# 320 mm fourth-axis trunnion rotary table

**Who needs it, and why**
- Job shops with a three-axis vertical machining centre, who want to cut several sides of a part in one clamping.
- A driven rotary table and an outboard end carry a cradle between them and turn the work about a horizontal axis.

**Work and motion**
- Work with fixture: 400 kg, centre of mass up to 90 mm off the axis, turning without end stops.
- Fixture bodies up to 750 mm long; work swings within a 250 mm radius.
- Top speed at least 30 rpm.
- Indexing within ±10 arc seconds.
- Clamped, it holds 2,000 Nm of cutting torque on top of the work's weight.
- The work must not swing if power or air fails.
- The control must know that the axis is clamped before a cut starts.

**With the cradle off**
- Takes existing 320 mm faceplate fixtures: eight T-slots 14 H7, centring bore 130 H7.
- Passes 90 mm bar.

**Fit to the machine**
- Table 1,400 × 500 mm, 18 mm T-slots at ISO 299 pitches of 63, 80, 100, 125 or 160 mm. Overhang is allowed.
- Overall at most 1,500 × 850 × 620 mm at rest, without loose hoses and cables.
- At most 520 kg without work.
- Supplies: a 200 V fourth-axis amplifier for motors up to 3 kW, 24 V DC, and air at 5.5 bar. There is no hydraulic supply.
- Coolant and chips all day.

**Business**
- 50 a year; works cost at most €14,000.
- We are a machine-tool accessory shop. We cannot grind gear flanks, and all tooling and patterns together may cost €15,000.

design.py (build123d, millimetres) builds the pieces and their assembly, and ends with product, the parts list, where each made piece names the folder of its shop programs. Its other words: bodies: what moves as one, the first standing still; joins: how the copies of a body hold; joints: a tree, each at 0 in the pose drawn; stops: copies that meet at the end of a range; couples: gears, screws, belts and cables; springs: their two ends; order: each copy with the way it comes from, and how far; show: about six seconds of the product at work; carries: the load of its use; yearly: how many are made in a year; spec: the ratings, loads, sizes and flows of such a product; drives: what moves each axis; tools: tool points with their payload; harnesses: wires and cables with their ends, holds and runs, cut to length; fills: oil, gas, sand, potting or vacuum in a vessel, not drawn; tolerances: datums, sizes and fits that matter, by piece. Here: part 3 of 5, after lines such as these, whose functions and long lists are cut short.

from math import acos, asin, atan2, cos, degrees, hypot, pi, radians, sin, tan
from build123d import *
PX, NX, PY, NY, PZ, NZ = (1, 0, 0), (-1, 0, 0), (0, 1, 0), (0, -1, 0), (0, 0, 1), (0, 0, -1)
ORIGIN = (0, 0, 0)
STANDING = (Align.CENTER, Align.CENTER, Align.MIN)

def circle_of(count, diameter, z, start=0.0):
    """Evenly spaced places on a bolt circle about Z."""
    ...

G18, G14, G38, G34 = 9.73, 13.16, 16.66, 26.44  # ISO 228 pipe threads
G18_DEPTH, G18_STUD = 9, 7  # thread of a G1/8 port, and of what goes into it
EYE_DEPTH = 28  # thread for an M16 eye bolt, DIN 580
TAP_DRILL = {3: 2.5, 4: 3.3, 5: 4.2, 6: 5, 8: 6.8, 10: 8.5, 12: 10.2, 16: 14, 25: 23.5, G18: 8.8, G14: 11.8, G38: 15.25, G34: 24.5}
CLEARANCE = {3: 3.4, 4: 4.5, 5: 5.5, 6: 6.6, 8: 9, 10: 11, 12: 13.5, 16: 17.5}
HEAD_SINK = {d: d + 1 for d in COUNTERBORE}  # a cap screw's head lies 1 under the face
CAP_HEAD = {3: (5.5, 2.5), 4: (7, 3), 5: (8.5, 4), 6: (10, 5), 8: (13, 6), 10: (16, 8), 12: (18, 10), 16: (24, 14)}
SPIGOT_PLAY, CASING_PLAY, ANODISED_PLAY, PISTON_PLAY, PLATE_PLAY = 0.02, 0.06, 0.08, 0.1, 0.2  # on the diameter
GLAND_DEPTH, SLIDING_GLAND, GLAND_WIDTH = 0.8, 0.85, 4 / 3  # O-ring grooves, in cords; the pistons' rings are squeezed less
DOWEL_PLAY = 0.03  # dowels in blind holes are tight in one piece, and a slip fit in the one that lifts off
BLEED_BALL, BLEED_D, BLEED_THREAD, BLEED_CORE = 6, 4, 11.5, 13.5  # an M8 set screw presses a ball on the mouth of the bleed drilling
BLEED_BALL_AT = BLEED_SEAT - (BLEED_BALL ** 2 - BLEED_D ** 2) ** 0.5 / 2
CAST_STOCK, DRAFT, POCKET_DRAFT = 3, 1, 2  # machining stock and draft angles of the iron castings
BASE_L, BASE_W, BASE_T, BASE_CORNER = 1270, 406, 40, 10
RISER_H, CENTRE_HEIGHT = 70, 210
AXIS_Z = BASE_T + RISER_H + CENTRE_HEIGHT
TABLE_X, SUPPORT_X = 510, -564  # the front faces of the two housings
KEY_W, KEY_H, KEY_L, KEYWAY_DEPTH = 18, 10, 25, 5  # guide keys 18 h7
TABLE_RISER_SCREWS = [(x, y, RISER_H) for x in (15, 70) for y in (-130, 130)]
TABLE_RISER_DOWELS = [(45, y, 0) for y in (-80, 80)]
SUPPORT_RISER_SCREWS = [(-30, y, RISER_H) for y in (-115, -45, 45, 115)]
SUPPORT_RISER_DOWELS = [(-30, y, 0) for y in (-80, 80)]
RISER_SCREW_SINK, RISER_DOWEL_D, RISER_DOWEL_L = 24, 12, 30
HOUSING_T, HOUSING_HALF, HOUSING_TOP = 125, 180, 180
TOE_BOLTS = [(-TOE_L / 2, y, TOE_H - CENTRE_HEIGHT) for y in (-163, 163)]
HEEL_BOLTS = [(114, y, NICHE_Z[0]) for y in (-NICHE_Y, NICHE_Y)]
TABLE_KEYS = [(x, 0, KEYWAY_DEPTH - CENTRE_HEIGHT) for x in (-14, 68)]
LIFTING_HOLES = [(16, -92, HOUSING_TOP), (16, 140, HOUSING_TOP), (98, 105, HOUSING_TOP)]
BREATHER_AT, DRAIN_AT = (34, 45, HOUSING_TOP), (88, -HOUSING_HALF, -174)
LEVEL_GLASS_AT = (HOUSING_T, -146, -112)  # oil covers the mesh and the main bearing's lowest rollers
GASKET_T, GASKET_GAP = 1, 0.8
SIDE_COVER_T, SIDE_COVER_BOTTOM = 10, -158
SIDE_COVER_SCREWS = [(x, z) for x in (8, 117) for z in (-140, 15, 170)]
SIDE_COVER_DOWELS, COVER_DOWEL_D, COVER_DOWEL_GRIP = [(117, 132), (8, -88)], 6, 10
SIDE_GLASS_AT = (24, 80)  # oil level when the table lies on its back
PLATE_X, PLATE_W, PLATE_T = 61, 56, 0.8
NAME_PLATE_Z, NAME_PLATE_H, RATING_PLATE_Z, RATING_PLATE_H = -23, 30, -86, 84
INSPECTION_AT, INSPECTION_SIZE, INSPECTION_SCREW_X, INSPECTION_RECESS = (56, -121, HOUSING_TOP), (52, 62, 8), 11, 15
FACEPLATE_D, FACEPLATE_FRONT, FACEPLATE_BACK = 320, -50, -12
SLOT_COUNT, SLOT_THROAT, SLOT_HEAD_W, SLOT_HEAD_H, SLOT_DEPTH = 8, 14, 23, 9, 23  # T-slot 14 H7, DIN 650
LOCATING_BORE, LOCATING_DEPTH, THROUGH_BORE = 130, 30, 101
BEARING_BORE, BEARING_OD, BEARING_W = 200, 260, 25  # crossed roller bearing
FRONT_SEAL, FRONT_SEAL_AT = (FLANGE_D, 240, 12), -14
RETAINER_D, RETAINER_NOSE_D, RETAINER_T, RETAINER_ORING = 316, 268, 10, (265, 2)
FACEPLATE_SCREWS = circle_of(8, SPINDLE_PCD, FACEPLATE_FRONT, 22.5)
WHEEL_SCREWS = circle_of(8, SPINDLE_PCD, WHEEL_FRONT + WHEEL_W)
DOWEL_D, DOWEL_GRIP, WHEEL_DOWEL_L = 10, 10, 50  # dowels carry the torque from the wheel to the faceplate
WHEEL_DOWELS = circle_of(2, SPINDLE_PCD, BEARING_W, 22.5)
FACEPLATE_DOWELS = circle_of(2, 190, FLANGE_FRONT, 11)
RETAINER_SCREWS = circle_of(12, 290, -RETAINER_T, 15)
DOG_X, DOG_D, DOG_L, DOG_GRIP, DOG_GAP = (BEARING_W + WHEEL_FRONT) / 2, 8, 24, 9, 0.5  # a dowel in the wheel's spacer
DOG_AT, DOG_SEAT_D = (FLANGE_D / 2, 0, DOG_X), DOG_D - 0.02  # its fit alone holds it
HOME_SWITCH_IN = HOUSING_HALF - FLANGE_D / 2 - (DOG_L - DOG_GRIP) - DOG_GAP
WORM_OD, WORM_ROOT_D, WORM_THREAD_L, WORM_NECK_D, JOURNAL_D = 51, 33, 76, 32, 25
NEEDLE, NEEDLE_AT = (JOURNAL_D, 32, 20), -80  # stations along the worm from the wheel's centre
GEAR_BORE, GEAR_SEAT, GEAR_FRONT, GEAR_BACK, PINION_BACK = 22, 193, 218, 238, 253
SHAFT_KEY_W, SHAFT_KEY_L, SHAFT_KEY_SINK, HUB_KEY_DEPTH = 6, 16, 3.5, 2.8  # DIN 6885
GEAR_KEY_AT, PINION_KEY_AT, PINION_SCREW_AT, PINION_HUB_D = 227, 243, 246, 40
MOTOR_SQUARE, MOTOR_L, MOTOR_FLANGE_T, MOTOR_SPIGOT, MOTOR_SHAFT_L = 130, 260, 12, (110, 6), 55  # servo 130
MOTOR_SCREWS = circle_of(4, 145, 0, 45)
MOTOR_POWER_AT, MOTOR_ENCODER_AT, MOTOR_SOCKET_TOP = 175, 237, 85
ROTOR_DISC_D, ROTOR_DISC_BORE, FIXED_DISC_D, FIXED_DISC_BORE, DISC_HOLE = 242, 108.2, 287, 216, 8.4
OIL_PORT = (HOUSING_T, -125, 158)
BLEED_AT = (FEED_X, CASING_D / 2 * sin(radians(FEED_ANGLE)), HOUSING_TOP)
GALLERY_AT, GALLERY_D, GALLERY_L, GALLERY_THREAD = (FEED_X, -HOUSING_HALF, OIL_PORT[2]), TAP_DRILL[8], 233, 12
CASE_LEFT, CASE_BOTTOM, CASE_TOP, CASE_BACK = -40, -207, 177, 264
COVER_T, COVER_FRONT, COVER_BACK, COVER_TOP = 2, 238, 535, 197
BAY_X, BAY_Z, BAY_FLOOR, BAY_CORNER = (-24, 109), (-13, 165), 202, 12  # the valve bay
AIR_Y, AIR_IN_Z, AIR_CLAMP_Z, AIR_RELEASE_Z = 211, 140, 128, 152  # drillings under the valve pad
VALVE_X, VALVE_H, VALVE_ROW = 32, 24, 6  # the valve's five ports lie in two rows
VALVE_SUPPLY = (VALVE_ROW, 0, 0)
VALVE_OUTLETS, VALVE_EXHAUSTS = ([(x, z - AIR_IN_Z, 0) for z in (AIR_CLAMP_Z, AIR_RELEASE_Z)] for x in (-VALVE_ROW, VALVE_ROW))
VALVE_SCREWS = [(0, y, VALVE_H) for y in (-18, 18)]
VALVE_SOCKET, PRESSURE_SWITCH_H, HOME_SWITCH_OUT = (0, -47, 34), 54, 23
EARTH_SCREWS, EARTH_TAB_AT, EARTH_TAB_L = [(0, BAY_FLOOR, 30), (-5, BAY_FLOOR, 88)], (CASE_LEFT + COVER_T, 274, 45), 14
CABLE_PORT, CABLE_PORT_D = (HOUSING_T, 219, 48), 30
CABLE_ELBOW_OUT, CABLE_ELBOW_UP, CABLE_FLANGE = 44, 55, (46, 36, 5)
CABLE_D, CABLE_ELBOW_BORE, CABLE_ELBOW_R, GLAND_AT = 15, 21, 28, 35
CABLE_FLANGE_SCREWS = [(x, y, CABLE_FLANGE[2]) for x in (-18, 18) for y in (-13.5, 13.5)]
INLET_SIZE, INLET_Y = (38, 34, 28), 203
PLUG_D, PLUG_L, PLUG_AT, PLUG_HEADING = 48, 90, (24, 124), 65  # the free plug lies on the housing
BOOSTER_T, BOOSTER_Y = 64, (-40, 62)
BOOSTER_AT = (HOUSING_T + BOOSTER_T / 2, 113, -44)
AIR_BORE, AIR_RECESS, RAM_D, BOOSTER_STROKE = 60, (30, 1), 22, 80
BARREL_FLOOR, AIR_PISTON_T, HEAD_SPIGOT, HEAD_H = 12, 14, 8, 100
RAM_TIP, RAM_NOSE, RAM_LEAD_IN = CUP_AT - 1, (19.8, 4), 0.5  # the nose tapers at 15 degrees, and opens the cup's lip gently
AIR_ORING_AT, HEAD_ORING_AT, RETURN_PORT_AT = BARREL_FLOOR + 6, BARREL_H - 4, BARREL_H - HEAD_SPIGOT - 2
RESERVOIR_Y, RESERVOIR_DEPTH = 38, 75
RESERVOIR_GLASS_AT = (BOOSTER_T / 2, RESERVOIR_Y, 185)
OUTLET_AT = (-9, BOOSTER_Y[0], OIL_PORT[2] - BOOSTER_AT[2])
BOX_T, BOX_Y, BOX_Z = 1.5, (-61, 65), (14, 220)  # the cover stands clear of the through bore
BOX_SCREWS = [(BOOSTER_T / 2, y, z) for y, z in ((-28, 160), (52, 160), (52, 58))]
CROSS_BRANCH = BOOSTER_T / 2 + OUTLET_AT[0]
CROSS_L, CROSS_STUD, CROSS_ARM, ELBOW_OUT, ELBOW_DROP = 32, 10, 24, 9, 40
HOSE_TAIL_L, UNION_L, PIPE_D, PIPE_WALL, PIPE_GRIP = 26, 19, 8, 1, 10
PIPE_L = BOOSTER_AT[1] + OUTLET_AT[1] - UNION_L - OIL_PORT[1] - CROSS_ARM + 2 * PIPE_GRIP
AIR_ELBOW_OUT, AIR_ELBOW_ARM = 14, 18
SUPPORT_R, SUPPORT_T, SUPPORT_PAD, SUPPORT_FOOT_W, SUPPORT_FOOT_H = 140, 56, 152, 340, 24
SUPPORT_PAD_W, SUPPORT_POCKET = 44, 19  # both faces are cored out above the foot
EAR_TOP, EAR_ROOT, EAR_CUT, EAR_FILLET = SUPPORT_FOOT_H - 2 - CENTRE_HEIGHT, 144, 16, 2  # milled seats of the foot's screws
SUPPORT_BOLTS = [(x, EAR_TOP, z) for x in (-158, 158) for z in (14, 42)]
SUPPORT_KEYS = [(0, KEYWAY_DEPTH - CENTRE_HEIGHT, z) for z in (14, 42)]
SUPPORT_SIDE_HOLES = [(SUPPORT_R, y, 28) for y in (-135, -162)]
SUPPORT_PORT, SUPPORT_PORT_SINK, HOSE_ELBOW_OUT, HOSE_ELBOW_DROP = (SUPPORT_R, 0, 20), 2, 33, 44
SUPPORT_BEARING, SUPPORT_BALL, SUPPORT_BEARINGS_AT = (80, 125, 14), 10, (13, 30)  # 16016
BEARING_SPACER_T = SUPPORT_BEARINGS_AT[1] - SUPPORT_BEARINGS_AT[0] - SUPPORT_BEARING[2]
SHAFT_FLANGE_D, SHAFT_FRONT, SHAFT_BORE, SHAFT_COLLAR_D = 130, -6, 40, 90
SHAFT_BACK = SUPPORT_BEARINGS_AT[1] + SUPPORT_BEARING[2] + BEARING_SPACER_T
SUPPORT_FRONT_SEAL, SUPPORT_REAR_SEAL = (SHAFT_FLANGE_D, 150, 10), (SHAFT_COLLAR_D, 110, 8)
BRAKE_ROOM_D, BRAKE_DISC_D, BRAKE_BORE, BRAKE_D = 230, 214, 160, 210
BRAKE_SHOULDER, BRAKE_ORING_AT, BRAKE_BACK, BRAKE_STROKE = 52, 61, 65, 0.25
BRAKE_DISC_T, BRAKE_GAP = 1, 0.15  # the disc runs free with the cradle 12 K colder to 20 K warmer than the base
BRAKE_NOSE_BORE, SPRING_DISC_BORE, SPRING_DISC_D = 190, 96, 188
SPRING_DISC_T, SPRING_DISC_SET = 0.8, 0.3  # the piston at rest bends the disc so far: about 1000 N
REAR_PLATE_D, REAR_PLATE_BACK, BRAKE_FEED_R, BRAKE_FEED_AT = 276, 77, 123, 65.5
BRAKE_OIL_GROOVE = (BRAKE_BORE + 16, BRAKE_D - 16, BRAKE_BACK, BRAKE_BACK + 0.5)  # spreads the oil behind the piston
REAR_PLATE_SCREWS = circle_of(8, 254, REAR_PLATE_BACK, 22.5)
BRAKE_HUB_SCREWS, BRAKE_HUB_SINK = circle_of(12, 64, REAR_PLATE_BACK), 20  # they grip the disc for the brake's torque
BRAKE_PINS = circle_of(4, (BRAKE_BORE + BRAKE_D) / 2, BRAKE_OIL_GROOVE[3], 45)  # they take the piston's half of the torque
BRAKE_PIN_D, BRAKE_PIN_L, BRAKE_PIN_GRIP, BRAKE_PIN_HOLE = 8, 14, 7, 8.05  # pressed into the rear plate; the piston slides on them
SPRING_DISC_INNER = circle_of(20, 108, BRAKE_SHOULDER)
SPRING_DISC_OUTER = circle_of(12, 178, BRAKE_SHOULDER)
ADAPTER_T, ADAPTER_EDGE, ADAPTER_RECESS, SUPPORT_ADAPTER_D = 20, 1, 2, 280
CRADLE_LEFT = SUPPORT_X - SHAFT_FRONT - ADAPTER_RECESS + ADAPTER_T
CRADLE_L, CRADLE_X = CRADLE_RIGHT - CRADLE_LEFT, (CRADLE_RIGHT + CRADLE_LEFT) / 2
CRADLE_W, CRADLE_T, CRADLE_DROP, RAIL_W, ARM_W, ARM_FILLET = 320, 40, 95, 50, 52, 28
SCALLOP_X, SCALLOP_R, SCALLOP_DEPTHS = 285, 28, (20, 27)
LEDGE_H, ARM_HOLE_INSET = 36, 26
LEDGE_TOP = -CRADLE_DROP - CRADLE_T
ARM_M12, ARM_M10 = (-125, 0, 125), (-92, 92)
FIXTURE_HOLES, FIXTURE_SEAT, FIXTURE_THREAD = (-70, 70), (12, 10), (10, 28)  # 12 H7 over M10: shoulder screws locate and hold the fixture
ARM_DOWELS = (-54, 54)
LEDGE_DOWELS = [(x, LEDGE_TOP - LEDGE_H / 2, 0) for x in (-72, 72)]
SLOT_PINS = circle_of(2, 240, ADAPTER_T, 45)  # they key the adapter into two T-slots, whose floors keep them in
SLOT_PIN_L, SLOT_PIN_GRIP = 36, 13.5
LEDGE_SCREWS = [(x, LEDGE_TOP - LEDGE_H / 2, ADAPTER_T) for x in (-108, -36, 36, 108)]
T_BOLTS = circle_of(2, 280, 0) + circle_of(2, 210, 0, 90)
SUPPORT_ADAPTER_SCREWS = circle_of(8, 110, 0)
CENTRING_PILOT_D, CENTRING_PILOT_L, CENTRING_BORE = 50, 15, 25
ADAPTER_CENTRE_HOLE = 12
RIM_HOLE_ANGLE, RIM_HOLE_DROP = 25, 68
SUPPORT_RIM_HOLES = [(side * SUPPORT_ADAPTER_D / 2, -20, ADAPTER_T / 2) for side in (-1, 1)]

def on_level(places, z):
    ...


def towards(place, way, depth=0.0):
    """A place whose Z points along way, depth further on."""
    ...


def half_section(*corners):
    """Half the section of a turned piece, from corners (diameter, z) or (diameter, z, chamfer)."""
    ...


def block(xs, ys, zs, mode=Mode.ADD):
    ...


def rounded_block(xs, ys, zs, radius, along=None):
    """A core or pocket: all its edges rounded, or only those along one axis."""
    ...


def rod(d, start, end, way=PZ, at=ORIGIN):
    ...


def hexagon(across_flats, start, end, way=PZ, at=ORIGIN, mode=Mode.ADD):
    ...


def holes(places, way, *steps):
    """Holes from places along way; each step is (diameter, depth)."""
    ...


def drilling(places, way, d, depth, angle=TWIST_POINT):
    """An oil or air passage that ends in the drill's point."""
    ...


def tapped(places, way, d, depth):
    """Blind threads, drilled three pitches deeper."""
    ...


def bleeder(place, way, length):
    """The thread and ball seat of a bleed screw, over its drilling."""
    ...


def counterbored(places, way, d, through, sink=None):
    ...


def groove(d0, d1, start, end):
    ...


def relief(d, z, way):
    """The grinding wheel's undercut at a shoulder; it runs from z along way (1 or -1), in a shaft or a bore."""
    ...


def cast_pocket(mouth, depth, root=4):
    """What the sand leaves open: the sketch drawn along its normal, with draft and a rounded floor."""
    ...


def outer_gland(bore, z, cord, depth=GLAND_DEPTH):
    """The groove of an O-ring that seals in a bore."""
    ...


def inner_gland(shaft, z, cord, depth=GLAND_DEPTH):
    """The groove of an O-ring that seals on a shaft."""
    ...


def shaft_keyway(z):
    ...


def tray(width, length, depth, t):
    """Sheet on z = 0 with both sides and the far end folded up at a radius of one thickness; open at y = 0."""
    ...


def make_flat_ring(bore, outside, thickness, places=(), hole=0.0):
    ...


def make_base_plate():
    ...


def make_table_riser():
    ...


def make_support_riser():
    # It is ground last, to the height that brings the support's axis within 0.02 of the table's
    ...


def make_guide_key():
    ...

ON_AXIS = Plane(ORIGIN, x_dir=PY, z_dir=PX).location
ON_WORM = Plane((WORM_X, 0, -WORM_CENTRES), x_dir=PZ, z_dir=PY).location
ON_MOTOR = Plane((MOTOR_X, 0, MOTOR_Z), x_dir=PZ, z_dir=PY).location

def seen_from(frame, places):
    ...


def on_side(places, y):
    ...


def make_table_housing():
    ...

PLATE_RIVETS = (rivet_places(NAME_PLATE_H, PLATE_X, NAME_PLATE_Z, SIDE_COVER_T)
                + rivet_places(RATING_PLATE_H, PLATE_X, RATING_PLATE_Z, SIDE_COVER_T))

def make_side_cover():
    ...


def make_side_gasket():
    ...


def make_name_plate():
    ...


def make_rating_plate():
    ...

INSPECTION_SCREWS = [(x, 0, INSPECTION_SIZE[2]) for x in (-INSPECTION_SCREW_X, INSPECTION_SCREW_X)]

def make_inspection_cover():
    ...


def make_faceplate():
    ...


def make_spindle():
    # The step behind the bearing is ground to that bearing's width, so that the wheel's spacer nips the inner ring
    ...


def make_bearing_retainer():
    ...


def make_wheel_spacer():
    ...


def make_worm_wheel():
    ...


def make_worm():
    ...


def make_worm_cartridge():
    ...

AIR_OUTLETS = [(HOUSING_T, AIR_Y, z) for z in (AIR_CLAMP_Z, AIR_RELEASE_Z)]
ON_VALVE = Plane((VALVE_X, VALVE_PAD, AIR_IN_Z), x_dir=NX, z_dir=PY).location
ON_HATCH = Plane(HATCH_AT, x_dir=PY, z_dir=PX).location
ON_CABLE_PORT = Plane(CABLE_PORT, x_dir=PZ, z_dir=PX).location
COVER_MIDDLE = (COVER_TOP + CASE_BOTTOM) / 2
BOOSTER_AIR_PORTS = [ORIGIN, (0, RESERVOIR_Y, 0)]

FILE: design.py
def make_booster_ram():
    piston, ram, crown = AIR_BORE - PISTON_PLAY, RAM_D - PISTON_PLAY, BARREL_FLOOR + AIR_PISTON_T
    with BuildPart() as plunger:
        revolve(half_section((0, BARREL_FLOOR), (piston, BARREL_FLOOR, 1), (piston, crown, 3), (ram, crown), (ram, RAM_TIP - RAM_NOSE[1]),
                             (RAM_NOSE[0], RAM_TIP), (0, RAM_TIP)), Axis.Z)
        relief(ram, crown, 1)
        holes([(0, 0, BARREL_FLOOR)], PZ, AIR_RECESS)  # lets the air under the piston at rest
        outer_gland(AIR_BORE, AIR_ORING_AT, 3, SLIDING_GLAND)
    return plunger.part


BOX_MIDDLE = sum(BOX_Y) / 2
BOX_SIZE = (BOX_Y[1] - BOX_Y[0], BOX_Z[1] - BOX_Z[0], BOOSTER_T + BOX_T - 0.5)
BOX_HOLES = [(BOX_MIDDLE - y, z - BOX_Z[0], 0) for _, y, z in BOX_SCREWS]
BOX_WINDOW, BOX_WINDOW_D = (BOX_MIDDLE - RESERVOIR_Y, RESERVOIR_GLASS_AT[2] - BOX_Z[0], 0), 18  # round the level glass
BOX_NOTCH, BOX_NOTCH_AT = (2 * CROSS_BRANCH, PIPE_D + 2), OUTLET_AT[2] - BOX_Z[0]


def make_booster_cover():
    # X runs along the housing about the cover's middle, Y up from its open end, Z toward the housing
    width, _, depth = BOX_SIZE
    with BuildPart() as cover:
        add(tray(*BOX_SIZE, BOX_T))
        holes(BOX_HOLES, PZ, (CLEARANCE[5], BOX_T))
        holes([BOX_WINDOW], PZ, (BOX_WINDOW_D, BOX_T))
        with BuildSketch(Plane.YZ.offset(width / 2)):  # slips over the oil pipe
            with Locations((BOX_NOTCH_AT, depth)):
                SlotCenterToCenter(*BOX_NOTCH, rotation=90)
        extrude(amount=-BOX_T, mode=Mode.SUBTRACT)
    return cover.part


def make_oil_pipe():
    return make_flat_ring(PIPE_D - 2 * PIPE_WALL, PIPE_D, PIPE_L)


# ---- Support
SUPPORT_SEAT_D, BRAKE_FACE = SUPPORT_BEARING[1], SHAFT_BACK - BRAKE_GAP  # H7
SUPPORT_EYE = (0, SUPPORT_PAD, 38)
BRAKE_FEED = (BRAKE_FEED_R, 0, SUPPORT_T)
BRAKE_PLUG_AT, BRAKE_BLEED_AT = circle_of(4, REAR_PLATE_D, BRAKE_FEED_AT)[:2]  # the feed at the side, the bleed on top


def support_casting():
    """The housing as poured: it parts midway between its faces, and has stock on both faces, the foot, the pad and in the bore."""
    low, high, stock = -CAST_STOCK, SUPPORT_T + CAST_STOCK, CAST_STOCK + 0.5
    with BuildSketch(Plane.XY.offset(low)) as pocket:
        with Locations((0, SUPPORT_FOOT_H - CENTRE_HEIGHT + 2)):
            Rectangle(2 * SUPPORT_R - 44, SUPPORT_R, align=(Align.CENTER, Align.MIN))
        Circle(SUPPORT_R + 4, mode=Mode.SUBTRACT)
        fillet(pocket.vertices(), 7)
    with BuildPart() as casting:
        with BuildSketch(Plane.XY.offset(SUPPORT_T / 2)) as outline:
            Circle(SUPPORT_R)
            Rectangle(2 * SUPPORT_R, CENTRE_HEIGHT, align=(Align.CENTER, Align.MAX))
            Rectangle(SUPPORT_PAD_W, SUPPORT_PAD + stock, align=(Align.CENTER, Align.MIN))
            with Locations((0, -CENTRE_HEIGHT - stock)):
                Rectangle(SUPPORT_FOOT_W, SUPPORT_FOOT_H + stock + 0.5, align=(Align.CENTER, Align.MIN))
            fillet([v for v in outline.vertices() if SUPPORT_R / 2 < v.Y < SUPPORT_PAD or -CENTRE_HEIGHT < v.Y < -SUPPORT_R], 3)
        extrude(amount=(high - low) / 2, both=True, taper=DRAFT)
        front = cast_pocket(pocket.sketch, SUPPORT_POCKET + CAST_STOCK)
        add([front, mirror(front, Plane.XY.offset(SUPPORT_T / 2), mode=Mode.PRIVATE)], mode=Mode.SUBTRACT)
        revolve(half_section((0, low), (SUPPORT_SEAT_D - 16, low), (SUPPORT_SEAT_D - 19, SUPPORT_T / 2),
                             (SUPPORT_SEAT_D - 17, BRAKE_FACE + CAST_STOCK), (BRAKE_ROOM_D - 10, BRAKE_FACE + CAST_STOCK, 3),
                             (BRAKE_ROOM_D - 8, high), (0, high)), Axis.Z, mode=Mode.SUBTRACT)
    return casting.part


def support_bores():
    """Half the section of the seats for the seal, both bearings and the brake."""
    seal, room, front = SUPPORT_FRONT_SEAL[1], SHAFT_FLANGE_D + 6, SUPPORT_BEARINGS_AT[0] - 1
    return half_section((0, 0), (seal + 2, 0), (seal, 1), (seal, SUPPORT_FRONT_SEAL[2]), (room, SUPPORT_FRONT_SEAL[2]), (room, front),
                        (SUPPORT_SEAT_D, front, 0.5), (SUPPORT_SEAT_D, BRAKE_FACE, 1), (BRAKE_ROOM_D, BRAKE_FACE),
                        (BRAKE_ROOM_D, SUPPORT_T - 0.5), (BRAKE_ROOM_D + 1, SUPPORT_T), (0, SUPPORT_T))


def make_support_housing():
    foot = -CENTRE_HEIGHT
    with BuildPart() as housing:
        add(support_casting())
        block((-SUPPORT_FOOT_W, SUPPORT_FOOT_W), (foot, SUPPORT_PAD), (0, SUPPORT_T), Mode.INTERSECT)
        revolve(support_bores(), Axis.Z, mode=Mode.SUBTRACT)
        tapped(on_level(REAR_PLATE_SCREWS, SUPPORT_T), NZ, 8, 18)
        holes([SUPPORT_PORT], NX, (22, SUPPORT_PORT_SINK), (G14, 14.5), (TAP_DRILL[G14], 17), (6, SUPPORT_R - BRAKE_FEED_R + 3))  # G1/4
        holes([BRAKE_FEED], NZ, (4, SUPPORT_T - SUPPORT_PORT[2]))
        block((-KEY_W / 2, KEY_W / 2), (foot, foot + KEYWAY_DEPTH), (0, SUPPORT_T), Mode.SUBTRACT)
        tapped(SUPPORT_KEYS, PY, 6, 12)
        for xs in ((EAR_ROOT, SUPPORT_FOOT_W), (-SUPPORT_FOOT_W, -EAR_ROOT)):
            add(rounded_block(xs, (EAR_TOP, EAR_TOP + EAR_CUT), (0, SUPPORT_T), EAR_FILLET, Axis.Z), mode=Mode.SUBTRACT)
        holes(SUPPORT_BOLTS, NY, (CLEARANCE[10], EAR_TOP - foot))
        tapped(SUPPORT_SIDE_HOLES, NX, 10, 15)
        tapped([SUPPORT_EYE], NY, 16, EYE_DEPTH)  # for an eye bolt
    return housing.part


def make_support_shaft():
    seat, shoulder = SUPPORT_BEARING[0], SUPPORT_BEARINGS_AT[0]
    with BuildPart() as shaft:
        revolve(half_section((SHAFT_BORE, SHAFT_FRONT, 1), (SHAFT_FLANGE_D - 2 * SPIGOT_PLAY, SHAFT_FRONT, 0.5),
                             (SHAFT_FLANGE_D - 2 * SPIGOT_PLAY, shoulder - 2, 1.5), (SHAFT_COLLAR_D, shoulder - 2), (SHAFT_COLLAR_D, shoulder),
                             (seat, shoulder), (seat, SHAFT_BACK, 1), (SHAFT_BORE, SHAFT_BACK, 1)), Axis.Z)
        relief(seat, shoulder, 1)
        holes(on_level(SUPPORT_ADAPTER_SCREWS, SHAFT_FRONT), PZ, (10, shoulder - 2 - SHAFT_FRONT))
        tapped(on_level(BRAKE_HUB_SCREWS, SHAFT_BACK), NZ, 8, 17)
    return shaft.part


def make_bearing_spacer():
    return make_flat_ring(SUPPORT_BEARING[0] + 0.1, SHAFT_COLLAR_D, BEARING_SPACER_T)


def make_brake_disc():
    return make_flat_ring(SHAFT_BORE, BRAKE_DISC_D, BRAKE_DISC_T, BRAKE_HUB_SCREWS, DISC_HOLE)


def make_brake_hub():
    front = SHAFT_BACK + BRAKE_DISC_T
    with BuildPart() as hub:
        revolve(half_section((SHAFT_BORE, front), (SHAFT_COLLAR_D, front, 0.5), (SHAFT_COLLAR_D, REAR_PLATE_BACK, 1.5),
                             (SHAFT_BORE, REAR_PLATE_BACK, 1)), Axis.Z)
        counterbored(BRAKE_HUB_SCREWS, NZ, 8, REAR_PLATE_BACK - front, BRAKE_HUB_SINK)
    return hub.part


def make_brake_piston():
    bore, outside, nose = BRAKE_BORE + PISTON_PLAY, BRAKE_D - PISTON_PLAY, SHAFT_BACK + BRAKE_DISC_T + BRAKE_STROKE
    shoulder = BRAKE_SHOULDER - SPRING_DISC_SET
    with BuildPart() as piston:
        revolve(half_section((bore, shoulder, 0.5), (BRAKE_NOSE_BORE, shoulder), (BRAKE_NOSE_BORE, nose, 0.5), (outside, nose, 0.5),
                             (outside, BRAKE_BACK, 0.5), (bore, BRAKE_BACK, 0.5)), Axis.Z)
        outer_gland(BRAKE_D, BRAKE_ORING_AT, 3, SLIDING_GLAND)
        inner_gland(BRAKE_BORE, BRAKE_ORING_AT, 3, SLIDING_GLAND)
        tapped(on_level(SPRING_DISC_OUTER, shoulder), PZ, 4, 7)
        holes(on_level(BRAKE_PINS, BRAKE_BACK), NZ, (BRAKE_PIN_HOLE, BRAKE_PIN_L - BRAKE_PIN_GRIP))
    return piston.part


def make_spring_disc():
    return make_flat_ring(SPRING_DISC_BORE, SPRING_DISC_D, SPRING_DISC_T, SPRING_DISC_INNER + SPRING_DISC_OUTER, CLEARANCE[4])


def make_rear_plate():
    spigot, bore, seal_floor = BRAKE_ROOM_D - PLATE_PLAY, SHAFT_COLLAR_D + 4, REAR_PLATE_BACK - SUPPORT_REAR_SEAL[2]
    with BuildPart() as plate:
        revolve(half_section((bore, BRAKE_SHOULDER), (BRAKE_BORE, BRAKE_SHOULDER, 1), (BRAKE_BORE, BRAKE_BACK), (BRAKE_D, BRAKE_BACK),
                             (BRAKE_D, BRAKE_SHOULDER, 1), (spigot, BRAKE_SHOULDER, 0.5), (spigot, SUPPORT_T), (REAR_PLATE_D, SUPPORT_T),
                             (REAR_PLATE_D, REAR_PLATE_BACK, 1.5), (SUPPORT_REAR_SEAL[1], REAR_PLATE_BACK, 0.5),
                             (SUPPORT_REAR_SEAL[1], seal_floor), (bore, seal_floor)), Axis.Z)
        groove(*BRAKE_OIL_GROOVE)
        counterbored(REAR_PLATE_SCREWS, NZ, 8, REAR_PLATE_BACK - SUPPORT_T)
        tapped(SPRING_DISC_INNER, PZ, 4, 6.5)
        holes([BRAKE_FEED], PZ, (10, 2 * GLAND_DEPTH), (4, BRAKE_FEED_AT + 2 - SUPPORT_T))
        holes(BRAKE_PINS, PZ, (BRAKE_PIN_D, BRAKE_PIN_GRIP))
        reach = (REAR_PLATE_D - BRAKE_OIL_GROOVE[1]) / 2 + 2
        tapped([BRAKE_PLUG_AT], NX, 6, 9)
        drilling([BRAKE_PLUG_AT], NX, 3.3, reach)
        bleeder(BRAKE_BLEED_AT, NY, reach)
    return plate.part


# ---- Cradle
def adapter_blank(width):
    with BuildPart() as blank:
        with BuildSketch():
            Circle(width / 2)
            Rectangle(width, LEDGE_H - LEDGE_TOP, align=(Align.CENTER, Align.MAX))
        extrude(amount=ADAPTER_T)
        chamfer(blank.edges().filter_by(Axis.Z, reverse=True), ADAPTER_EDGE)
        counterbored(LEDGE_SCREWS, NZ, 12, ADAPTER_T)
        holes(LEDGE_DOWELS, PZ, (DOWEL_D, DOWEL_GRIP))
    return blank.part


# Places and ways of the threads for lifting eyes in the drive adapter's rim
RIM_WAYS = [Vector(side * cos(radians(RIM_HOLE_ANGLE)), sin(radians(RIM_HOLE_ANGLE)), 0) for side in (-1, 1)]
RIM_HOLES = ([(way * FACEPLATE_D / 2 + (0, 0, ADAPTER_T / 2), -way) for way in RIM_WAYS]
             + [((side * FACEPLATE_D / 2, -RIM_HOLE_DROP, ADAPTER_T / 2), (-side, 0, 0)) for side in (-1, 1)])


def make_drive_adapter():
    with BuildPart() as adapter:
        add(adapter_blank(FACEPLATE_D))
        counterbored(T_BOLTS, PZ, 12, ADAPTER_T)
        holes([ORIGIN], PZ, (CENTRING_PILOT_D, ADAPTER_T))
        holes(SLOT_PINS, NZ, (SLOT_THROAT, SLOT_PIN_GRIP))
        for place, way in RIM_HOLES:
            tapped([place], way, 8, 14)
    return adapter.part


def make_support_adapter():
    with BuildPart() as adapter:
        add(adapter_blank(SUPPORT_ADAPTER_D))
        counterbored(SUPPORT_ADAPTER_SCREWS, PZ, 10, ADAPTER_T)
        holes([(0, 0, ADAPTER_T)], NZ, (SHAFT_FLANGE_D, ADAPTER_RECESS), (ADAPTER_CENTRE_HOLE, ADAPTER_T))
        for place, way in zip(SUPPORT_RIM_HOLES, (PX, NX)):
            tapped([place], way, 8, 14)
    return adapter.part


def make_centring_plug():
    plug, pilot, length = LOCATING_BORE - SPIGOT_PLAY, CENTRING_PILOT_D - SPIGOT_PLAY, LOCATING_DEPTH - 0.1
    with BuildPart() as centre:
        revolve(half_section((CENTRING_BORE, -CENTRING_PILOT_L, 1), (pilot, -CENTRING_PILOT_L, 1), (pilot, 0), (plug, 0, 1),
                             (plug, length, 1.5), (CENTRING_BORE, length, 1)), Axis.Z)
    return centre.part


def on_ledge(row):
    return [(x, LEDGE_TOP, -ARM_HOLE_INSET) for x in row]


def ledge(width):
    with BuildPart() as bar:
        block((-width / 2, width / 2), (LEDGE_TOP - LEDGE_H, LEDGE_TOP), (-ARM_W, 0))
        chamfer(bar.edges().filter_by(Axis.Y).group_by(Axis.Z)[0], 2)
        tapped(on_level(LEDGE_SCREWS, 0), NZ, 12, 22)
        tapped(on_ledge(ARM_M12), NY, 12, 22)
        tapped(on_ledge(ARM_M10), NY, 10, 20)
        holes(LEDGE_DOWELS, NZ, (DOWEL_D + DOWEL_PLAY, DOWEL_GRIP + 1))
        holes(on_ledge(ARM_DOWELS), NY, (DOWEL_D, DOWEL_GRIP))
    return bar.part


def make_drive_ledge():
    return ledge(FACEPLATE_D)


def make_support_ledge():
    return ledge(SUPPORT_ADAPTER_D)


def on_arms(row):
    return [(side * (CRADLE_L / 2 - ARM_HOLE_INSET), y, 0) for side in (-1, 1) for y in row]


CRADLE_DOWELS = on_level(on_arms(ARM_DOWELS), -CRADLE_T)
RAIL_EDGE, CRADLE_CORNER, CRADLE_EDGE = RAIL_W - CRADLE_W / 2, 6, 1
SCALLOPS = [(x, RAIL_EDGE + SCALLOP_R - depth) for x, depth in zip((-SCALLOP_X, SCALLOP_X), SCALLOP_DEPTHS)]


def make_cradle():
    # Origin in the middle of the top face
    with BuildPart() as cradle:
        with BuildSketch() as plan:
            Rectangle(CRADLE_L, CRADLE_W)
            with Locations((0, RAIL_EDGE)):
                RectangleRounded(CRADLE_L - 2 * ARM_W, 2 * CRADLE_W, ARM_FILLET, align=(Align.CENTER, Align.MIN), mode=Mode.SUBTRACT)
            corners = plan.vertices().group_by(Axis.Y)
            chamfer(corners[0] + corners[-1], CRADLE_CORNER)
            with Locations(*SCALLOPS):
                Circle(SCALLOP_R, mode=Mode.SUBTRACT)
        extrude(amount=-CRADLE_T)
        chamfer(cradle.edges().group_by(Axis.Z)[-1], CRADLE_EDGE)
        counterbored(on_arms(ARM_M12), NZ, 12, CRADLE_T)
        counterbored(on_arms(ARM_M10), NZ, 10, CRADLE_T)
        holes(on_arms(FIXTURE_HOLES), NZ, FIXTURE_SEAT)
        tapped(on_arms(FIXTURE_HOLES), NZ, *FIXTURE_THREAD)
        holes(CRADLE_DOWELS, PZ, (DOWEL_D + DOWEL_PLAY, DOWEL_GRIP + 1))
    return cradle.part


# ---- Bought parts
def make_cap_screw(d, length):
    head, key = CAP_HEAD[d]
    with BuildPart() as screw:
        revolve(half_section((0, -length), (d, -length, d / 10), (d, 0), (head, 0), (head, d, d / 10), (0, d)), Axis.Z)
        hexagon(key, 0.45 * d, d, mode=Mode.SUBTRACT)
    return screw.part


def make_countersunk_screw(d, length):
    with BuildPart() as screw:
        revolve(half_section((0, -length), (d, -length, d / 10), (d, -0.62 * d), (2.24 * d, 0), (0, 0)), Axis.Z)
        hexagon(0.625 * d, -0.45 * d, 0, mode=Mode.SUBTRACT)
    return screw.part


def make_button_screw(d, length):
    with BuildPart() as screw:
        with BuildSketch(Plane.XZ):
            with BuildLine():
                rim, crown = (0.95 * d, 0.08 * d), (0.4 * d, 0.55 * d)
                Polyline(crown, (0, crown[1]), (0, -length), (d / 2, -length), (d / 2, 0), (rim[0], 0), rim)
                RadiusArc(rim, crown, -d)
            make_face()
        revolve(axis=Axis.Z)
        hexagon(0.6 * d, 0.15 * d, d, mode=Mode.SUBTRACT)
    return screw.part


def make_hex_bolt(d, length):
    with BuildPart() as bolt:
        rod(d, -length, 0)
        hexagon(1.5 * d, 0, 0.625 * d)
    return bolt.part


def make_set_screw(d, length):
    with BuildPart() as screw:
        revolve(half_section((0, -length), (d, -length, 0.6), (d, 0), (0, 0)), Axis.Z)
        hexagon(d / 2, -0.4 * length, 0, mode=Mode.SUBTRACT)
    return screw.part


def make_dowel(d, length):
    with BuildPart() as pin:
        revolve(half_section((0, 0), (d, 0, d / 10), (d, length, d / 10), (0, length)), Axis.Z)
    return pin.part


def make_drive_rivet():
    with BuildPart() as rivet:
        revolve(half_section((0, -5), (2, -5), (2, 0), (3.6, 0), (3.6, 1.2, 0.8), (0, 1.2)), Axis.Z)
    return rivet.part


def make_shaft_key():
    with BuildPart() as key:
        with BuildSketch(Plane.YZ):
            SlotOverall(SHAFT_KEY_L, SHAFT_KEY_W, rotation=90)
        extrude(amount=SHAFT_KEY_W)
    return key.part


def make_t_nut():
    # DIN 508 for a slot of 14; its shoulders lie on z = 0
    with BuildPart() as nut:
        block((-11, 11), (-11, 11), (0, 8))
        block((-11, 11), (-6.8, 6.8), (-8, 0))
        Hole(6)
    return nut.part


def make_inner_ring(bore, outside, width, ball=0.0):
    race = (bore + outside) / 2 - 0.1
    with BuildPart() as ring:
        revolve(half_section((bore, 0, 0.8), (race, 0), (race, width), (bore, width, 0.8)), Axis.Z)
        if ball:
            with Locations((0, 0, width / 2)):
                Torus((bore + outside) / 4, ball / 2)
    return ring.part


def make_outer_ring(bore, outside, width, ball=0.0):
    race = (bore + outside) / 2 + 0.1
    with BuildPart() as ring:
        revolve(half_section((race, 0), (outside, 0, 0.8), (outside, width, 0.8), (race, width)), Axis.Z)
        if ball:
            with Locations((0, 0, width / 2)):
                Torus((bore + outside) / 4, ball / 2 + 0.1, mode=Mode.SUBTRACT)
    return ring.part


def make_needle_bearing():
    # The drawn cup is 0.05 over its size until it is pressed in
    return make_flat_ring(NEEDLE[0] + 0.04, NEEDLE[1] + 0.05, NEEDLE[2])


def make_locknut():
    with BuildPart() as nut:
        revolve(half_section((JOURNAL_D, 0), (38, 0, 2), (38, 7), (JOURNAL_D, 7)), Axis.Z)
        with PolarLocations(19, 4):
            Box(4, 5, 7, align=STANDING, mode=Mode.SUBTRACT)
    return nut.part


def make_lip_seal(shaft, outside, width):
    # The open side, at z = width, faces the oil
    with BuildPart() as seal:
        revolve(half_section((shaft + 2, 0), (outside, 0), (outside, width), (outside - 3, width), (outside - 3, 2), (shaft + 5, 2),
                             (shaft + 5, width - 1), (shaft + 1, width - 1), (shaft - 0.5, width - 2), (shaft - 0.5, width - 3)), Axis.Z)
    return seal.part

def make_cup_seal(rod_d, outside, width):
    # The lips, at z = width, face the pressure
    with BuildPart() as cup:
        revolve(half_section((rod_d, 0), (outside, 0), (outside + 0.8, width), (outside - 2, width), ((rod_d + outside) / 2, width / 2),
                             (rod_d + 2, width), (rod_d, width), (rod_d - 0.8, width - 0.5)), Axis.Z)
    return cup.part


def make_ball(d):
    with BuildPart() as ball:
        Sphere(d / 2)
    return ball.part


def make_o_ring(bore, cord):
    with BuildPart() as ring:
        Torus((bore + cord) / 2, cord / 2)
    return ring.part


def make_screw_plug(thread, collar, key):
    with BuildPart() as plug:
        revolve(half_section((0, -11), (thread, -11, 0.8), (thread, 0), (collar, 0), (collar, 3.5, 0.8), (0, 3.5)), Axis.Z)
        hexagon(key, -3, 3.5, mode=Mode.SUBTRACT)
    return plug.part


def make_breather():
    with BuildPart() as breather:
        revolve(half_section((0, -11), (G38, -11, 0.8), (G38, 0), (30, 0), (30, 3, 1), (7, 3), (7, 26, 1.5), (0, 26)), Axis.Z)
        hexagon(19, 3, 11)
    return breather.part


def make_silencer():
    with BuildPart() as silencer:
        revolve(half_section((0, -6), (G18, -6, 0.6), (G18, 4), (9, 8, 1), (0, 8)), Axis.Z)
        hexagon(13, 0, 4)
        holes([(0, 0, -6)], PZ, (5, 12))
    return silencer.part


def make_sight_glass():
    with BuildPart() as glass:
        revolve(half_section((0, -8), (G14, -8), (G14, 0), (16, 0), (16, 2.5, 0.8), (9, 2.5), (9, 1), (0, 1)), Axis.Z)
    return glass.part


def make_motor_case():
    # The flange's seat is z = 0; the sockets stand on +X
    with BuildPart() as motor:
        for corner, start, end in ((8, 0, MOTOR_FLANGE_T), (38, MOTOR_FLANGE_T, MOTOR_L - 45)):
            with BuildSketch(Plane.XY.offset(start)) as frame:
                Rectangle(MOTOR_SQUARE, MOTOR_SQUARE)
                chamfer(frame.vertices(), corner)
            extrude(amount=end - start)
        rod(100, MOTOR_L - 45, MOTOR_L)
        rod(MOTOR_SPIGOT[0] - SPIGOT_PLAY, -MOTOR_SPIGOT[1], 0)
        rod(26, 0, MOTOR_SOCKET_TOP, PX, (0, 0, MOTOR_POWER_AT))
        rod(16, 0, MOTOR_SOCKET_TOP, PX, (0, 0, MOTOR_ENCODER_AT))
        holes(MOTOR_SCREWS, PZ, (9, MOTOR_FLANGE_T))
        holes([(0, 0, -MOTOR_SPIGOT[1])], PZ, (GEAR_BORE + 0.1, 67))
    return motor.part


def make_motor_shaft():
    with BuildPart() as shaft:
        rod(GEAR_BORE, -MOTOR_SHAFT_L, 60)
        shaft_keyway(PINION_KEY_AT - CASE_BACK)
    return shaft.part


def make_home_switch():
    with BuildPart() as switch:
        rod(8, -HOME_SWITCH_IN, HOME_SWITCH_OUT)
        hexagon(13, 0, 4)
    return switch.part


def make_solenoid_valve():
    with BuildPart() as valve:
        block((-11, 11), (-22, 22), (0, VALVE_H))
        block((-9, 9), (-57, -22), (1, 27))
        rod(8, -7, 0, at=VALVE_SOCKET)
        holes(VALVE_SCREWS, NZ, (CLEARANCE[3], VALVE_H))
        holes([VALVE_SUPPLY, *VALVE_OUTLETS, *VALVE_EXHAUSTS], PZ, (4, 8))
    return valve.part


def make_pressure_switch():
    with BuildPart() as switch:
        rod(G14, -12, 0)
        hexagon(19, 0, 9)
        rod(18.5, 9, 42)
        rod(12, 42, PRESSURE_SWITCH_H)
    return switch.part


def make_earth_tab():
    with BuildPart() as tab:
        rod(8, 0, 1)
        Box(6.3, 0.8, EARTH_TAB_L, align=STANDING)
    return tab.part


def make_air_barb():
    with BuildPart() as barb:
        revolve(half_section((0, -7), (G18, -7), (G18, 3), (10, 3), (10, 22), (8.5, 30), (9.5, 30), (8, 37), (9, 37), (7, 45), (0, 45)),
                Axis.Z)
        hexagon(13, 0, 6)
        holes([(0, 0, -G18_STUD)], PZ, (5, 52))
    return barb.part


def make_air_elbow():
    corner = (0, 0, AIR_ELBOW_OUT)
    with BuildPart() as elbow:
        rod(G18, -G18_STUD, 0)
        hexagon(13, 0, 5)
        rod(12, 5, AIR_ELBOW_OUT + 6)
        rod(11, 0, AIR_ELBOW_ARM, PX, corner)
        holes([(0, 0, -G18_STUD)], PZ, (4.5, AIR_ELBOW_OUT + 9))
        holes([corner], PX, (4, AIR_ELBOW_ARM))
    return elbow.part


def make_pipe_union():
    with BuildPart() as union:
        rod(G18, -G18_STUD, 0)
        hexagon(14, 0, 5)
        rod(12, 5, 8)
        hexagon(15, 8, UNION_L)
        holes([(0, 0, UNION_L)], NZ, (PIPE_D, PIPE_GRIP), (5, UNION_L + 7))
    return union.part


def make_oil_cross():
    # The pipe's nut points along +X, the bleed cap along -X
    centre = (0, 0, CROSS_BRANCH)
    with BuildPart() as cross:
        rod(G14, -CROSS_STUD, 0)
        hexagon(17, 0, 6)
        rod(15, 6, CROSS_L)
        rod(12, -14, CROSS_ARM - 10, PX, centre)
        hexagon(15, CROSS_ARM - 11, CROSS_ARM, PX, centre)
        hexagon(13, 11, 18, NX, centre)
        holes([(0, 0, CROSS_L)], NZ, (G18, 7), (6, CROSS_L + CROSS_STUD))
        holes([(CROSS_ARM, 0, CROSS_BRANCH)], NX, (PIPE_D, PIPE_GRIP), (5, CROSS_ARM))
    return cross.part


def bent_tube(outside, bore, out, drop, radius):
    """A tube that leaves along Z and turns to +X."""
    with BuildPart() as tube:
        with BuildLine(Plane.XZ):
            FilletPolyline((0, 0), (0, out), (drop, out), radius=radius)
        with BuildSketch():
            Circle(outside / 2)
            Circle(bore / 2, mode=Mode.SUBTRACT)
        sweep()
    return tube.part


def make_oil_elbow():
    with BuildPart() as elbow:
        add(bent_tube(14, 6, ELBOW_OUT, 16, 8))
        rod(G18, -6, 0)
        rod(17, 16, ELBOW_DROP, PX, (0, 0, ELBOW_OUT))
        holes([ORIGIN], NZ, (6, 6))
        holes([(ELBOW_DROP, 0, ELBOW_OUT)], NX, (G14, 12), (6, ELBOW_DROP - 16))
    return elbow.part


def make_hose_tail():
    # Screwed, not a quick coupling: parted, it leaves the line open, and the pressure switch sees that
    with BuildPart() as tail:
        revolve(half_section((6, -10), (G14, -10), (G14, 0), (17, 0), (17, HOSE_TAIL_L, 1), (6, HOSE_TAIL_L)), Axis.Z)
        hexagon(19, 0, 11)
        holes([(0, 0, -10)], PZ, (6, 10 + HOSE_TAIL_L))
    return tail.part


def make_hose_elbow():
    ferrule = HOSE_ELBOW_DROP - 24
    with BuildPart() as elbow:
        add(bent_tube(12, 6, HOSE_ELBOW_OUT, ferrule, 16))
        rod(G14, -10, 0)
        hexagon(17, 0, 11)
        rod(17, ferrule, HOSE_ELBOW_DROP, PX, (0, 0, HOSE_ELBOW_OUT))
        holes([(0, 0, -10)], PZ, (6, 21))
        holes([(ferrule, 0, HOSE_ELBOW_OUT)], PX, (6, 24))
    return elbow.part


def make_cable_elbow():
    # The gland grips the cable's jacket and earths its outer screen; the cores run on through the bend unbroken
    with BuildPart() as elbow:
        add(bent_tube(26, CABLE_ELBOW_BORE, CABLE_ELBOW_OUT, GLAND_AT, CABLE_ELBOW_R))
        rod(CABLE_PORT_D - 1, BAY_X[1] - HOUSING_T, 0)
        with BuildSketch():
            RectangleRounded(*CABLE_FLANGE[:2], 4)
        extrude(amount=CABLE_FLANGE[2])
        holes(CABLE_FLANGE_SCREWS, NZ, (CLEARANCE[4], CABLE_FLANGE[2]))
        hexagon(27, GLAND_AT, CABLE_ELBOW_UP - 8, PX, (0, 0, CABLE_ELBOW_OUT))
        rod(22, CABLE_ELBOW_UP - 8, CABLE_ELBOW_UP, PX, (0, 0, CABLE_ELBOW_OUT))
        holes([(0, 0, CABLE_FLANGE[2])], NZ, (CABLE_ELBOW_BORE, CABLE_FLANGE[2] + HOUSING_T - BAY_X[1]))
        holes([(GLAND_AT, 0, CABLE_ELBOW_OUT)], PX, (CABLE_D, CABLE_ELBOW_UP - GLAND_AT))
    return elbow.part


def make_cable_plug():
    with BuildPart() as plug:
        revolve(half_section((42, 0), (PLUG_D, 0, 1), (PLUG_D, 20, 1), (42, 20), (42, 26), (45, 26), (45, 32), (42, 32), (42, 42),
                             (PLUG_D, 42, 1), (PLUG_D, 54, 1), (38, 54), (30, 74), (32, 74), (32, PLUG_L, 2), (0, PLUG_L), (0, 18), (42, 18)),
                Axis.Z)
    return plug.part


def make_plug_insert():
    with BuildPart() as insert:
        rod(42, 4, 18)
        groove(34, 38, 4, 14)
        holes([(0, 0, 4)] + circle_of(7, 13, 4) + circle_of(14, 26, 4), PZ, (2.6, 8))
    return insert.part


# ---- Frames of the modules
HOUSING = Pos(TABLE_X, 0, AXIS_Z)
TABLE, WORM, MOTOR, VALVE = HOUSING * ON_AXIS, HOUSING * ON_WORM, HOUSING * ON_MOTOR, HOUSING * ON_VALVE
SIDE = HOUSING * Plane.XZ.offset(HOUSING_HALF + GASKET_GAP).location
INSPECTION = HOUSING * Pos(INSPECTION_AT)
COVER = HOUSING * Plane((CASE_LEFT, COVER_FRONT, COVER_MIDDLE), x_dir=NZ, z_dir=PX).location
INLET = HOUSING * Pos(CASE_LEFT, INLET_Y, AIR_IN_Z)
BOOSTER = HOUSING * Pos(BOOSTER_AT)
BOX = BOOSTER * Plane((BOOSTER_T / 2 + BOX_T, BOX_MIDDLE, BOX_Z[0]), x_dir=NY, z_dir=NX).location
CROSS = HOUSING * Plane(OIL_PORT, x_dir=PY, z_dir=PX).location
OIL_ELBOW = CROSS * Pos(0, 0, CROSS_L) * Rot(0, 0, -90)
HOSE_TAIL = OIL_ELBOW * towards((ELBOW_DROP, 0, ELBOW_OUT), PX)
CABLE_ELBOW, HATCH = HOUSING * ON_CABLE_PORT, HOUSING * ON_HATCH * Pos(0, 0, GASKET_GAP)
EARTH_TAB = HOUSING * Plane(EARTH_TAB_AT, x_dir=PZ, z_dir=PX).location
PLUG_WAY = (cos(radians(PLUG_HEADING)), sin(radians(PLUG_HEADING)), 0)
PLUG = HOUSING * towards((*PLUG_AT, HOUSING_TOP + PLUG_D / 2), PLUG_WAY)
AIR_ELBOWS = [HOUSING * Plane(p, x_dir=arm, z_dir=PX).location for p, arm in zip(AIR_OUTLETS, ((0, -0.45, -1), PY))]
AIR_ELBOWS += [BOOSTER * Plane(p, x_dir=arm, z_dir=NZ).location for p, arm in zip(BOOSTER_AIR_PORTS, ((-0.45, 1, 0), PY))]
SUPPORT = Plane((SUPPORT_X, 0, AXIS_Z), x_dir=NY, z_dir=NX).location
HOSE_ELBOW = SUPPORT * Plane(Vector(SUPPORT_PORT) - (SUPPORT_PORT_SINK, 0, 0), x_dir=NY, z_dir=PX).location
DRIVE_END = TABLE * Pos(0, 0, FACEPLATE_FRONT - ADAPTER_T)
SUPPORT_END = SUPPORT * Pos(0, 0, SUPPORT_X - CRADLE_LEFT)
CRADLE = Pos(CRADLE_X, 0, AXIS_Z - CRADLE_DROP)
TABLE_RISER, SUPPORT_RISER = Pos(TABLE_X, 0, BASE_T), Pos(SUPPORT_X, 0, BASE_T)


def driven(piece, frame, places, way, sink=0.0):
    """Copies of a screw, plug or pin that go in along way, their origins sink under the places."""
    return [frame * towards(p, -Vector(way), -sink) * piece for p in places]


def stacked(piece, frame, *stations):
    return [frame * Pos(0, 0, z) * piece for z in stations]


if __name__ == "__main__":
    guide_key, shaft_key, sight_glass = make_guide_key(), make_shaft_key(), make_sight_glass()
    riser_screw, riser_dowel = make_cap_screw(16, 70), make_dowel(RISER_DOWEL_D, RISER_DOWEL_L)
    ledge_screw, cover_screw, spring_disc_screw = make_cap_screw(12, 25), make_button_screw(5, 10), make_button_screw(4, 6)
    port_o_ring, drilling_plug, air_elbow, t_nut = make_o_ring(6, 2), make_set_screw(6, 6), make_air_elbow(), make_t_nut()
    short_dowel, key_seat = make_dowel(DOWEL_D, 2 * DOWEL_GRIP), GEAR_BORE / 2 - SHAFT_KEY_SINK
    drain_plug, bleeds = make_screw_plug(G38, 22, 8), seen_from(HOUSING, [BLEED_AT]) + seen_from(SUPPORT, [BRAKE_BLEED_AT])
    sliding_ring = make_outer_ring(SUPPORT_BEARING[0], SUPPORT_SEAT_D - SPIGOT_PLAY, SUPPORT_BEARING[2], SUPPORT_BALL)
    assembly = Compound(children=[
        make_base_plate(),  # Base plate-1
        TABLE_RISER * make_table_riser(),  # Table riser-1
        SUPPORT_RISER * make_support_riser(),  # Support riser-1
        *driven(riser_dowel, TABLE_RISER, TABLE_RISER_DOWELS, NZ, RISER_DOWEL_L / 2),  # Riser dowel
        *driven(riser_dowel, SUPPORT_RISER, SUPPORT_RISER_DOWELS, NZ, RISER_DOWEL_L / 2),  # Riser dowel
        *driven(riser_screw, TABLE_RISER, TABLE_RISER_SCREWS, NZ, RISER_SCREW_SINK),  # Riser screw
        *driven(riser_screw, SUPPORT_RISER, SUPPORT_RISER_SCREWS, NZ, RISER_SCREW_SINK),  # Riser screw

        HOUSING * make_table_housing(),  # Table housing-1
        *[HOUSING * Plane(p, x_dir=PX, z_dir=NZ).location * guide_key for p in TABLE_KEYS],  # Guide key
        *[SUPPORT * Plane(p, x_dir=PZ, z_dir=NY).location * guide_key for p in SUPPORT_KEYS],  # Guide key
        *driven(make_cap_screw(6, 12), Pos(), seen_from(HOUSING, TABLE_KEYS) + seen_from(SUPPORT, SUPPORT_KEYS), PZ, HEAD_SINK[6] - KEY_H),  # Key screw
        *driven(make_cap_screw(12, 45), HOUSING, TOE_BOLTS, NZ, HEAD_SINK[12]),  # Toe screw
        *driven(make_hex_bolt(12, 45), HOUSING, HEEL_BOLTS, NZ),  # Heel bolt
        SIDE * Pos(0, 0, -(GASKET_T + GASKET_GAP) / 2) * make_side_gasket(),  # Side gasket-1
        SIDE * make_side_cover(),  # Side cover-1
        *driven(make_dowel(COVER_DOWEL_D, 16), HOUSING, on_side(SIDE_COVER_DOWELS, -HOUSING_HALF), PY, COVER_DOWEL_GRIP),  # Cover dowel
        *driven(make_cap_screw(6, 16), SIDE, [(*p, SIDE_COVER_T) for p in SIDE_COVER_SCREWS], NZ, HEAD_SINK[6]),  # Side cover screw
        SIDE * Pos(PLATE_X, NAME_PLATE_Z, SIDE_COVER_T) * make_name_plate(),  # Name plate-1
        SIDE * Pos(PLATE_X, RATING_PLATE_Z, SIDE_COVER_T) * make_rating_plate(),  # Rating plate-1
        *driven(make_drive_rivet(), SIDE, PLATE_RIVETS, NZ, -PLATE_T),  # Drive rivet
        SIDE * Pos(*SIDE_GLASS_AT, SIDE_COVER_T) * sight_glass,  # Sight glass-1
        HOUSING * towards(LEVEL_GLASS_AT, PX) * sight_glass,  # Sight glass-2
        INSPECTION * make_inspection_cover(),  # Inspection cover-1
        INSPECTION * Pos(0, 0, GLAND_DEPTH) * make_o_ring(11, 2),  # Inspection O-ring-1
        *driven(make_countersunk_screw(5, 16), INSPECTION, INSPECTION_SCREWS, NZ),  # Inspection screw
        HOUSING * Pos(BREATHER_AT) * make_breather(),  # Breather-1
        HOUSING * towards(DRAIN_AT, NY, -1) * drain_plug,  # Drain plug-1
        *driven(make_set_screw(16, 16), HOUSING, LIFTING_HOLES, NZ, 1),  # Blanking screw
        *driven(make_set_screw(8, 8), HOUSING, [GALLERY_AT], PY, 1),  # Gallery plug
        *driven(make_ball(BLEED_BALL), Pos(), bleeds, NZ, BLEED_BALL_AT),  # Bleed ball
        *driven(make_set_screw(8, 8), Pos(), bleeds, NZ, BLEED_BALL_AT - BLEED_BALL / 2 - 8),  # Bleed screw

        TABLE * make_spindle(),  # Spindle-1
        TABLE * make_inner_ring(BEARING_BORE, BEARING_OD, BEARING_W),  # Main bearing inner-1
        TABLE * make_outer_ring(BEARING_BORE, BEARING_OD - 2 * SPIGOT_PLAY, BEARING_W),  # Main bearing outer-1
        TABLE * make_wheel_spacer(),  # Wheel spacer-1
        *driven(make_dowel(DOG_D, DOG_L), TABLE, [DOG_AT], NX, DOG_GRIP),  # Home dog
        TABLE * make_worm_wheel(),  # Worm wheel-1
        *driven(make_cap_screw(10, 50), TABLE, WHEEL_SCREWS, NZ, HEAD_SINK[10]),  # Wheel screw
        *driven(make_dowel(DOWEL_D, WHEEL_DOWEL_L), TABLE, WHEEL_DOWELS, NZ, DOWEL_GRIP),  # Wheel dowel
        TABLE * make_bearing_retainer(),  # Bearing retainer-1
        TABLE * Pos(0, 0, -GLAND_DEPTH) * make_o_ring(*RETAINER_ORING),  # Retainer O-ring-1
        TABLE * Pos(0, 0, FRONT_SEAL_AT) * make_lip_seal(*FRONT_SEAL),  # Front seal-1
        *driven(make_countersunk_screw(8, 25), TABLE, RETAINER_SCREWS, PZ),  # Retainer screw
        *driven(short_dowel, TABLE, FACEPLATE_DOWELS, PZ, DOWEL_GRIP),  # Faceplate dowel
        TABLE * make_faceplate(),  # Faceplate-1
        *driven(make_cap_screw(10, 40), TABLE, FACEPLATE_SCREWS, PZ, HEAD_SINK[10]),  # Faceplate screw

        WORM * make_worm(),  # Worm-1
        WORM * Pos(0, 0, NEEDLE_AT) * make_needle_bearing(),  # Needle bearing-1
        WORM * make_worm_cartridge(),  # Worm cartridge-1
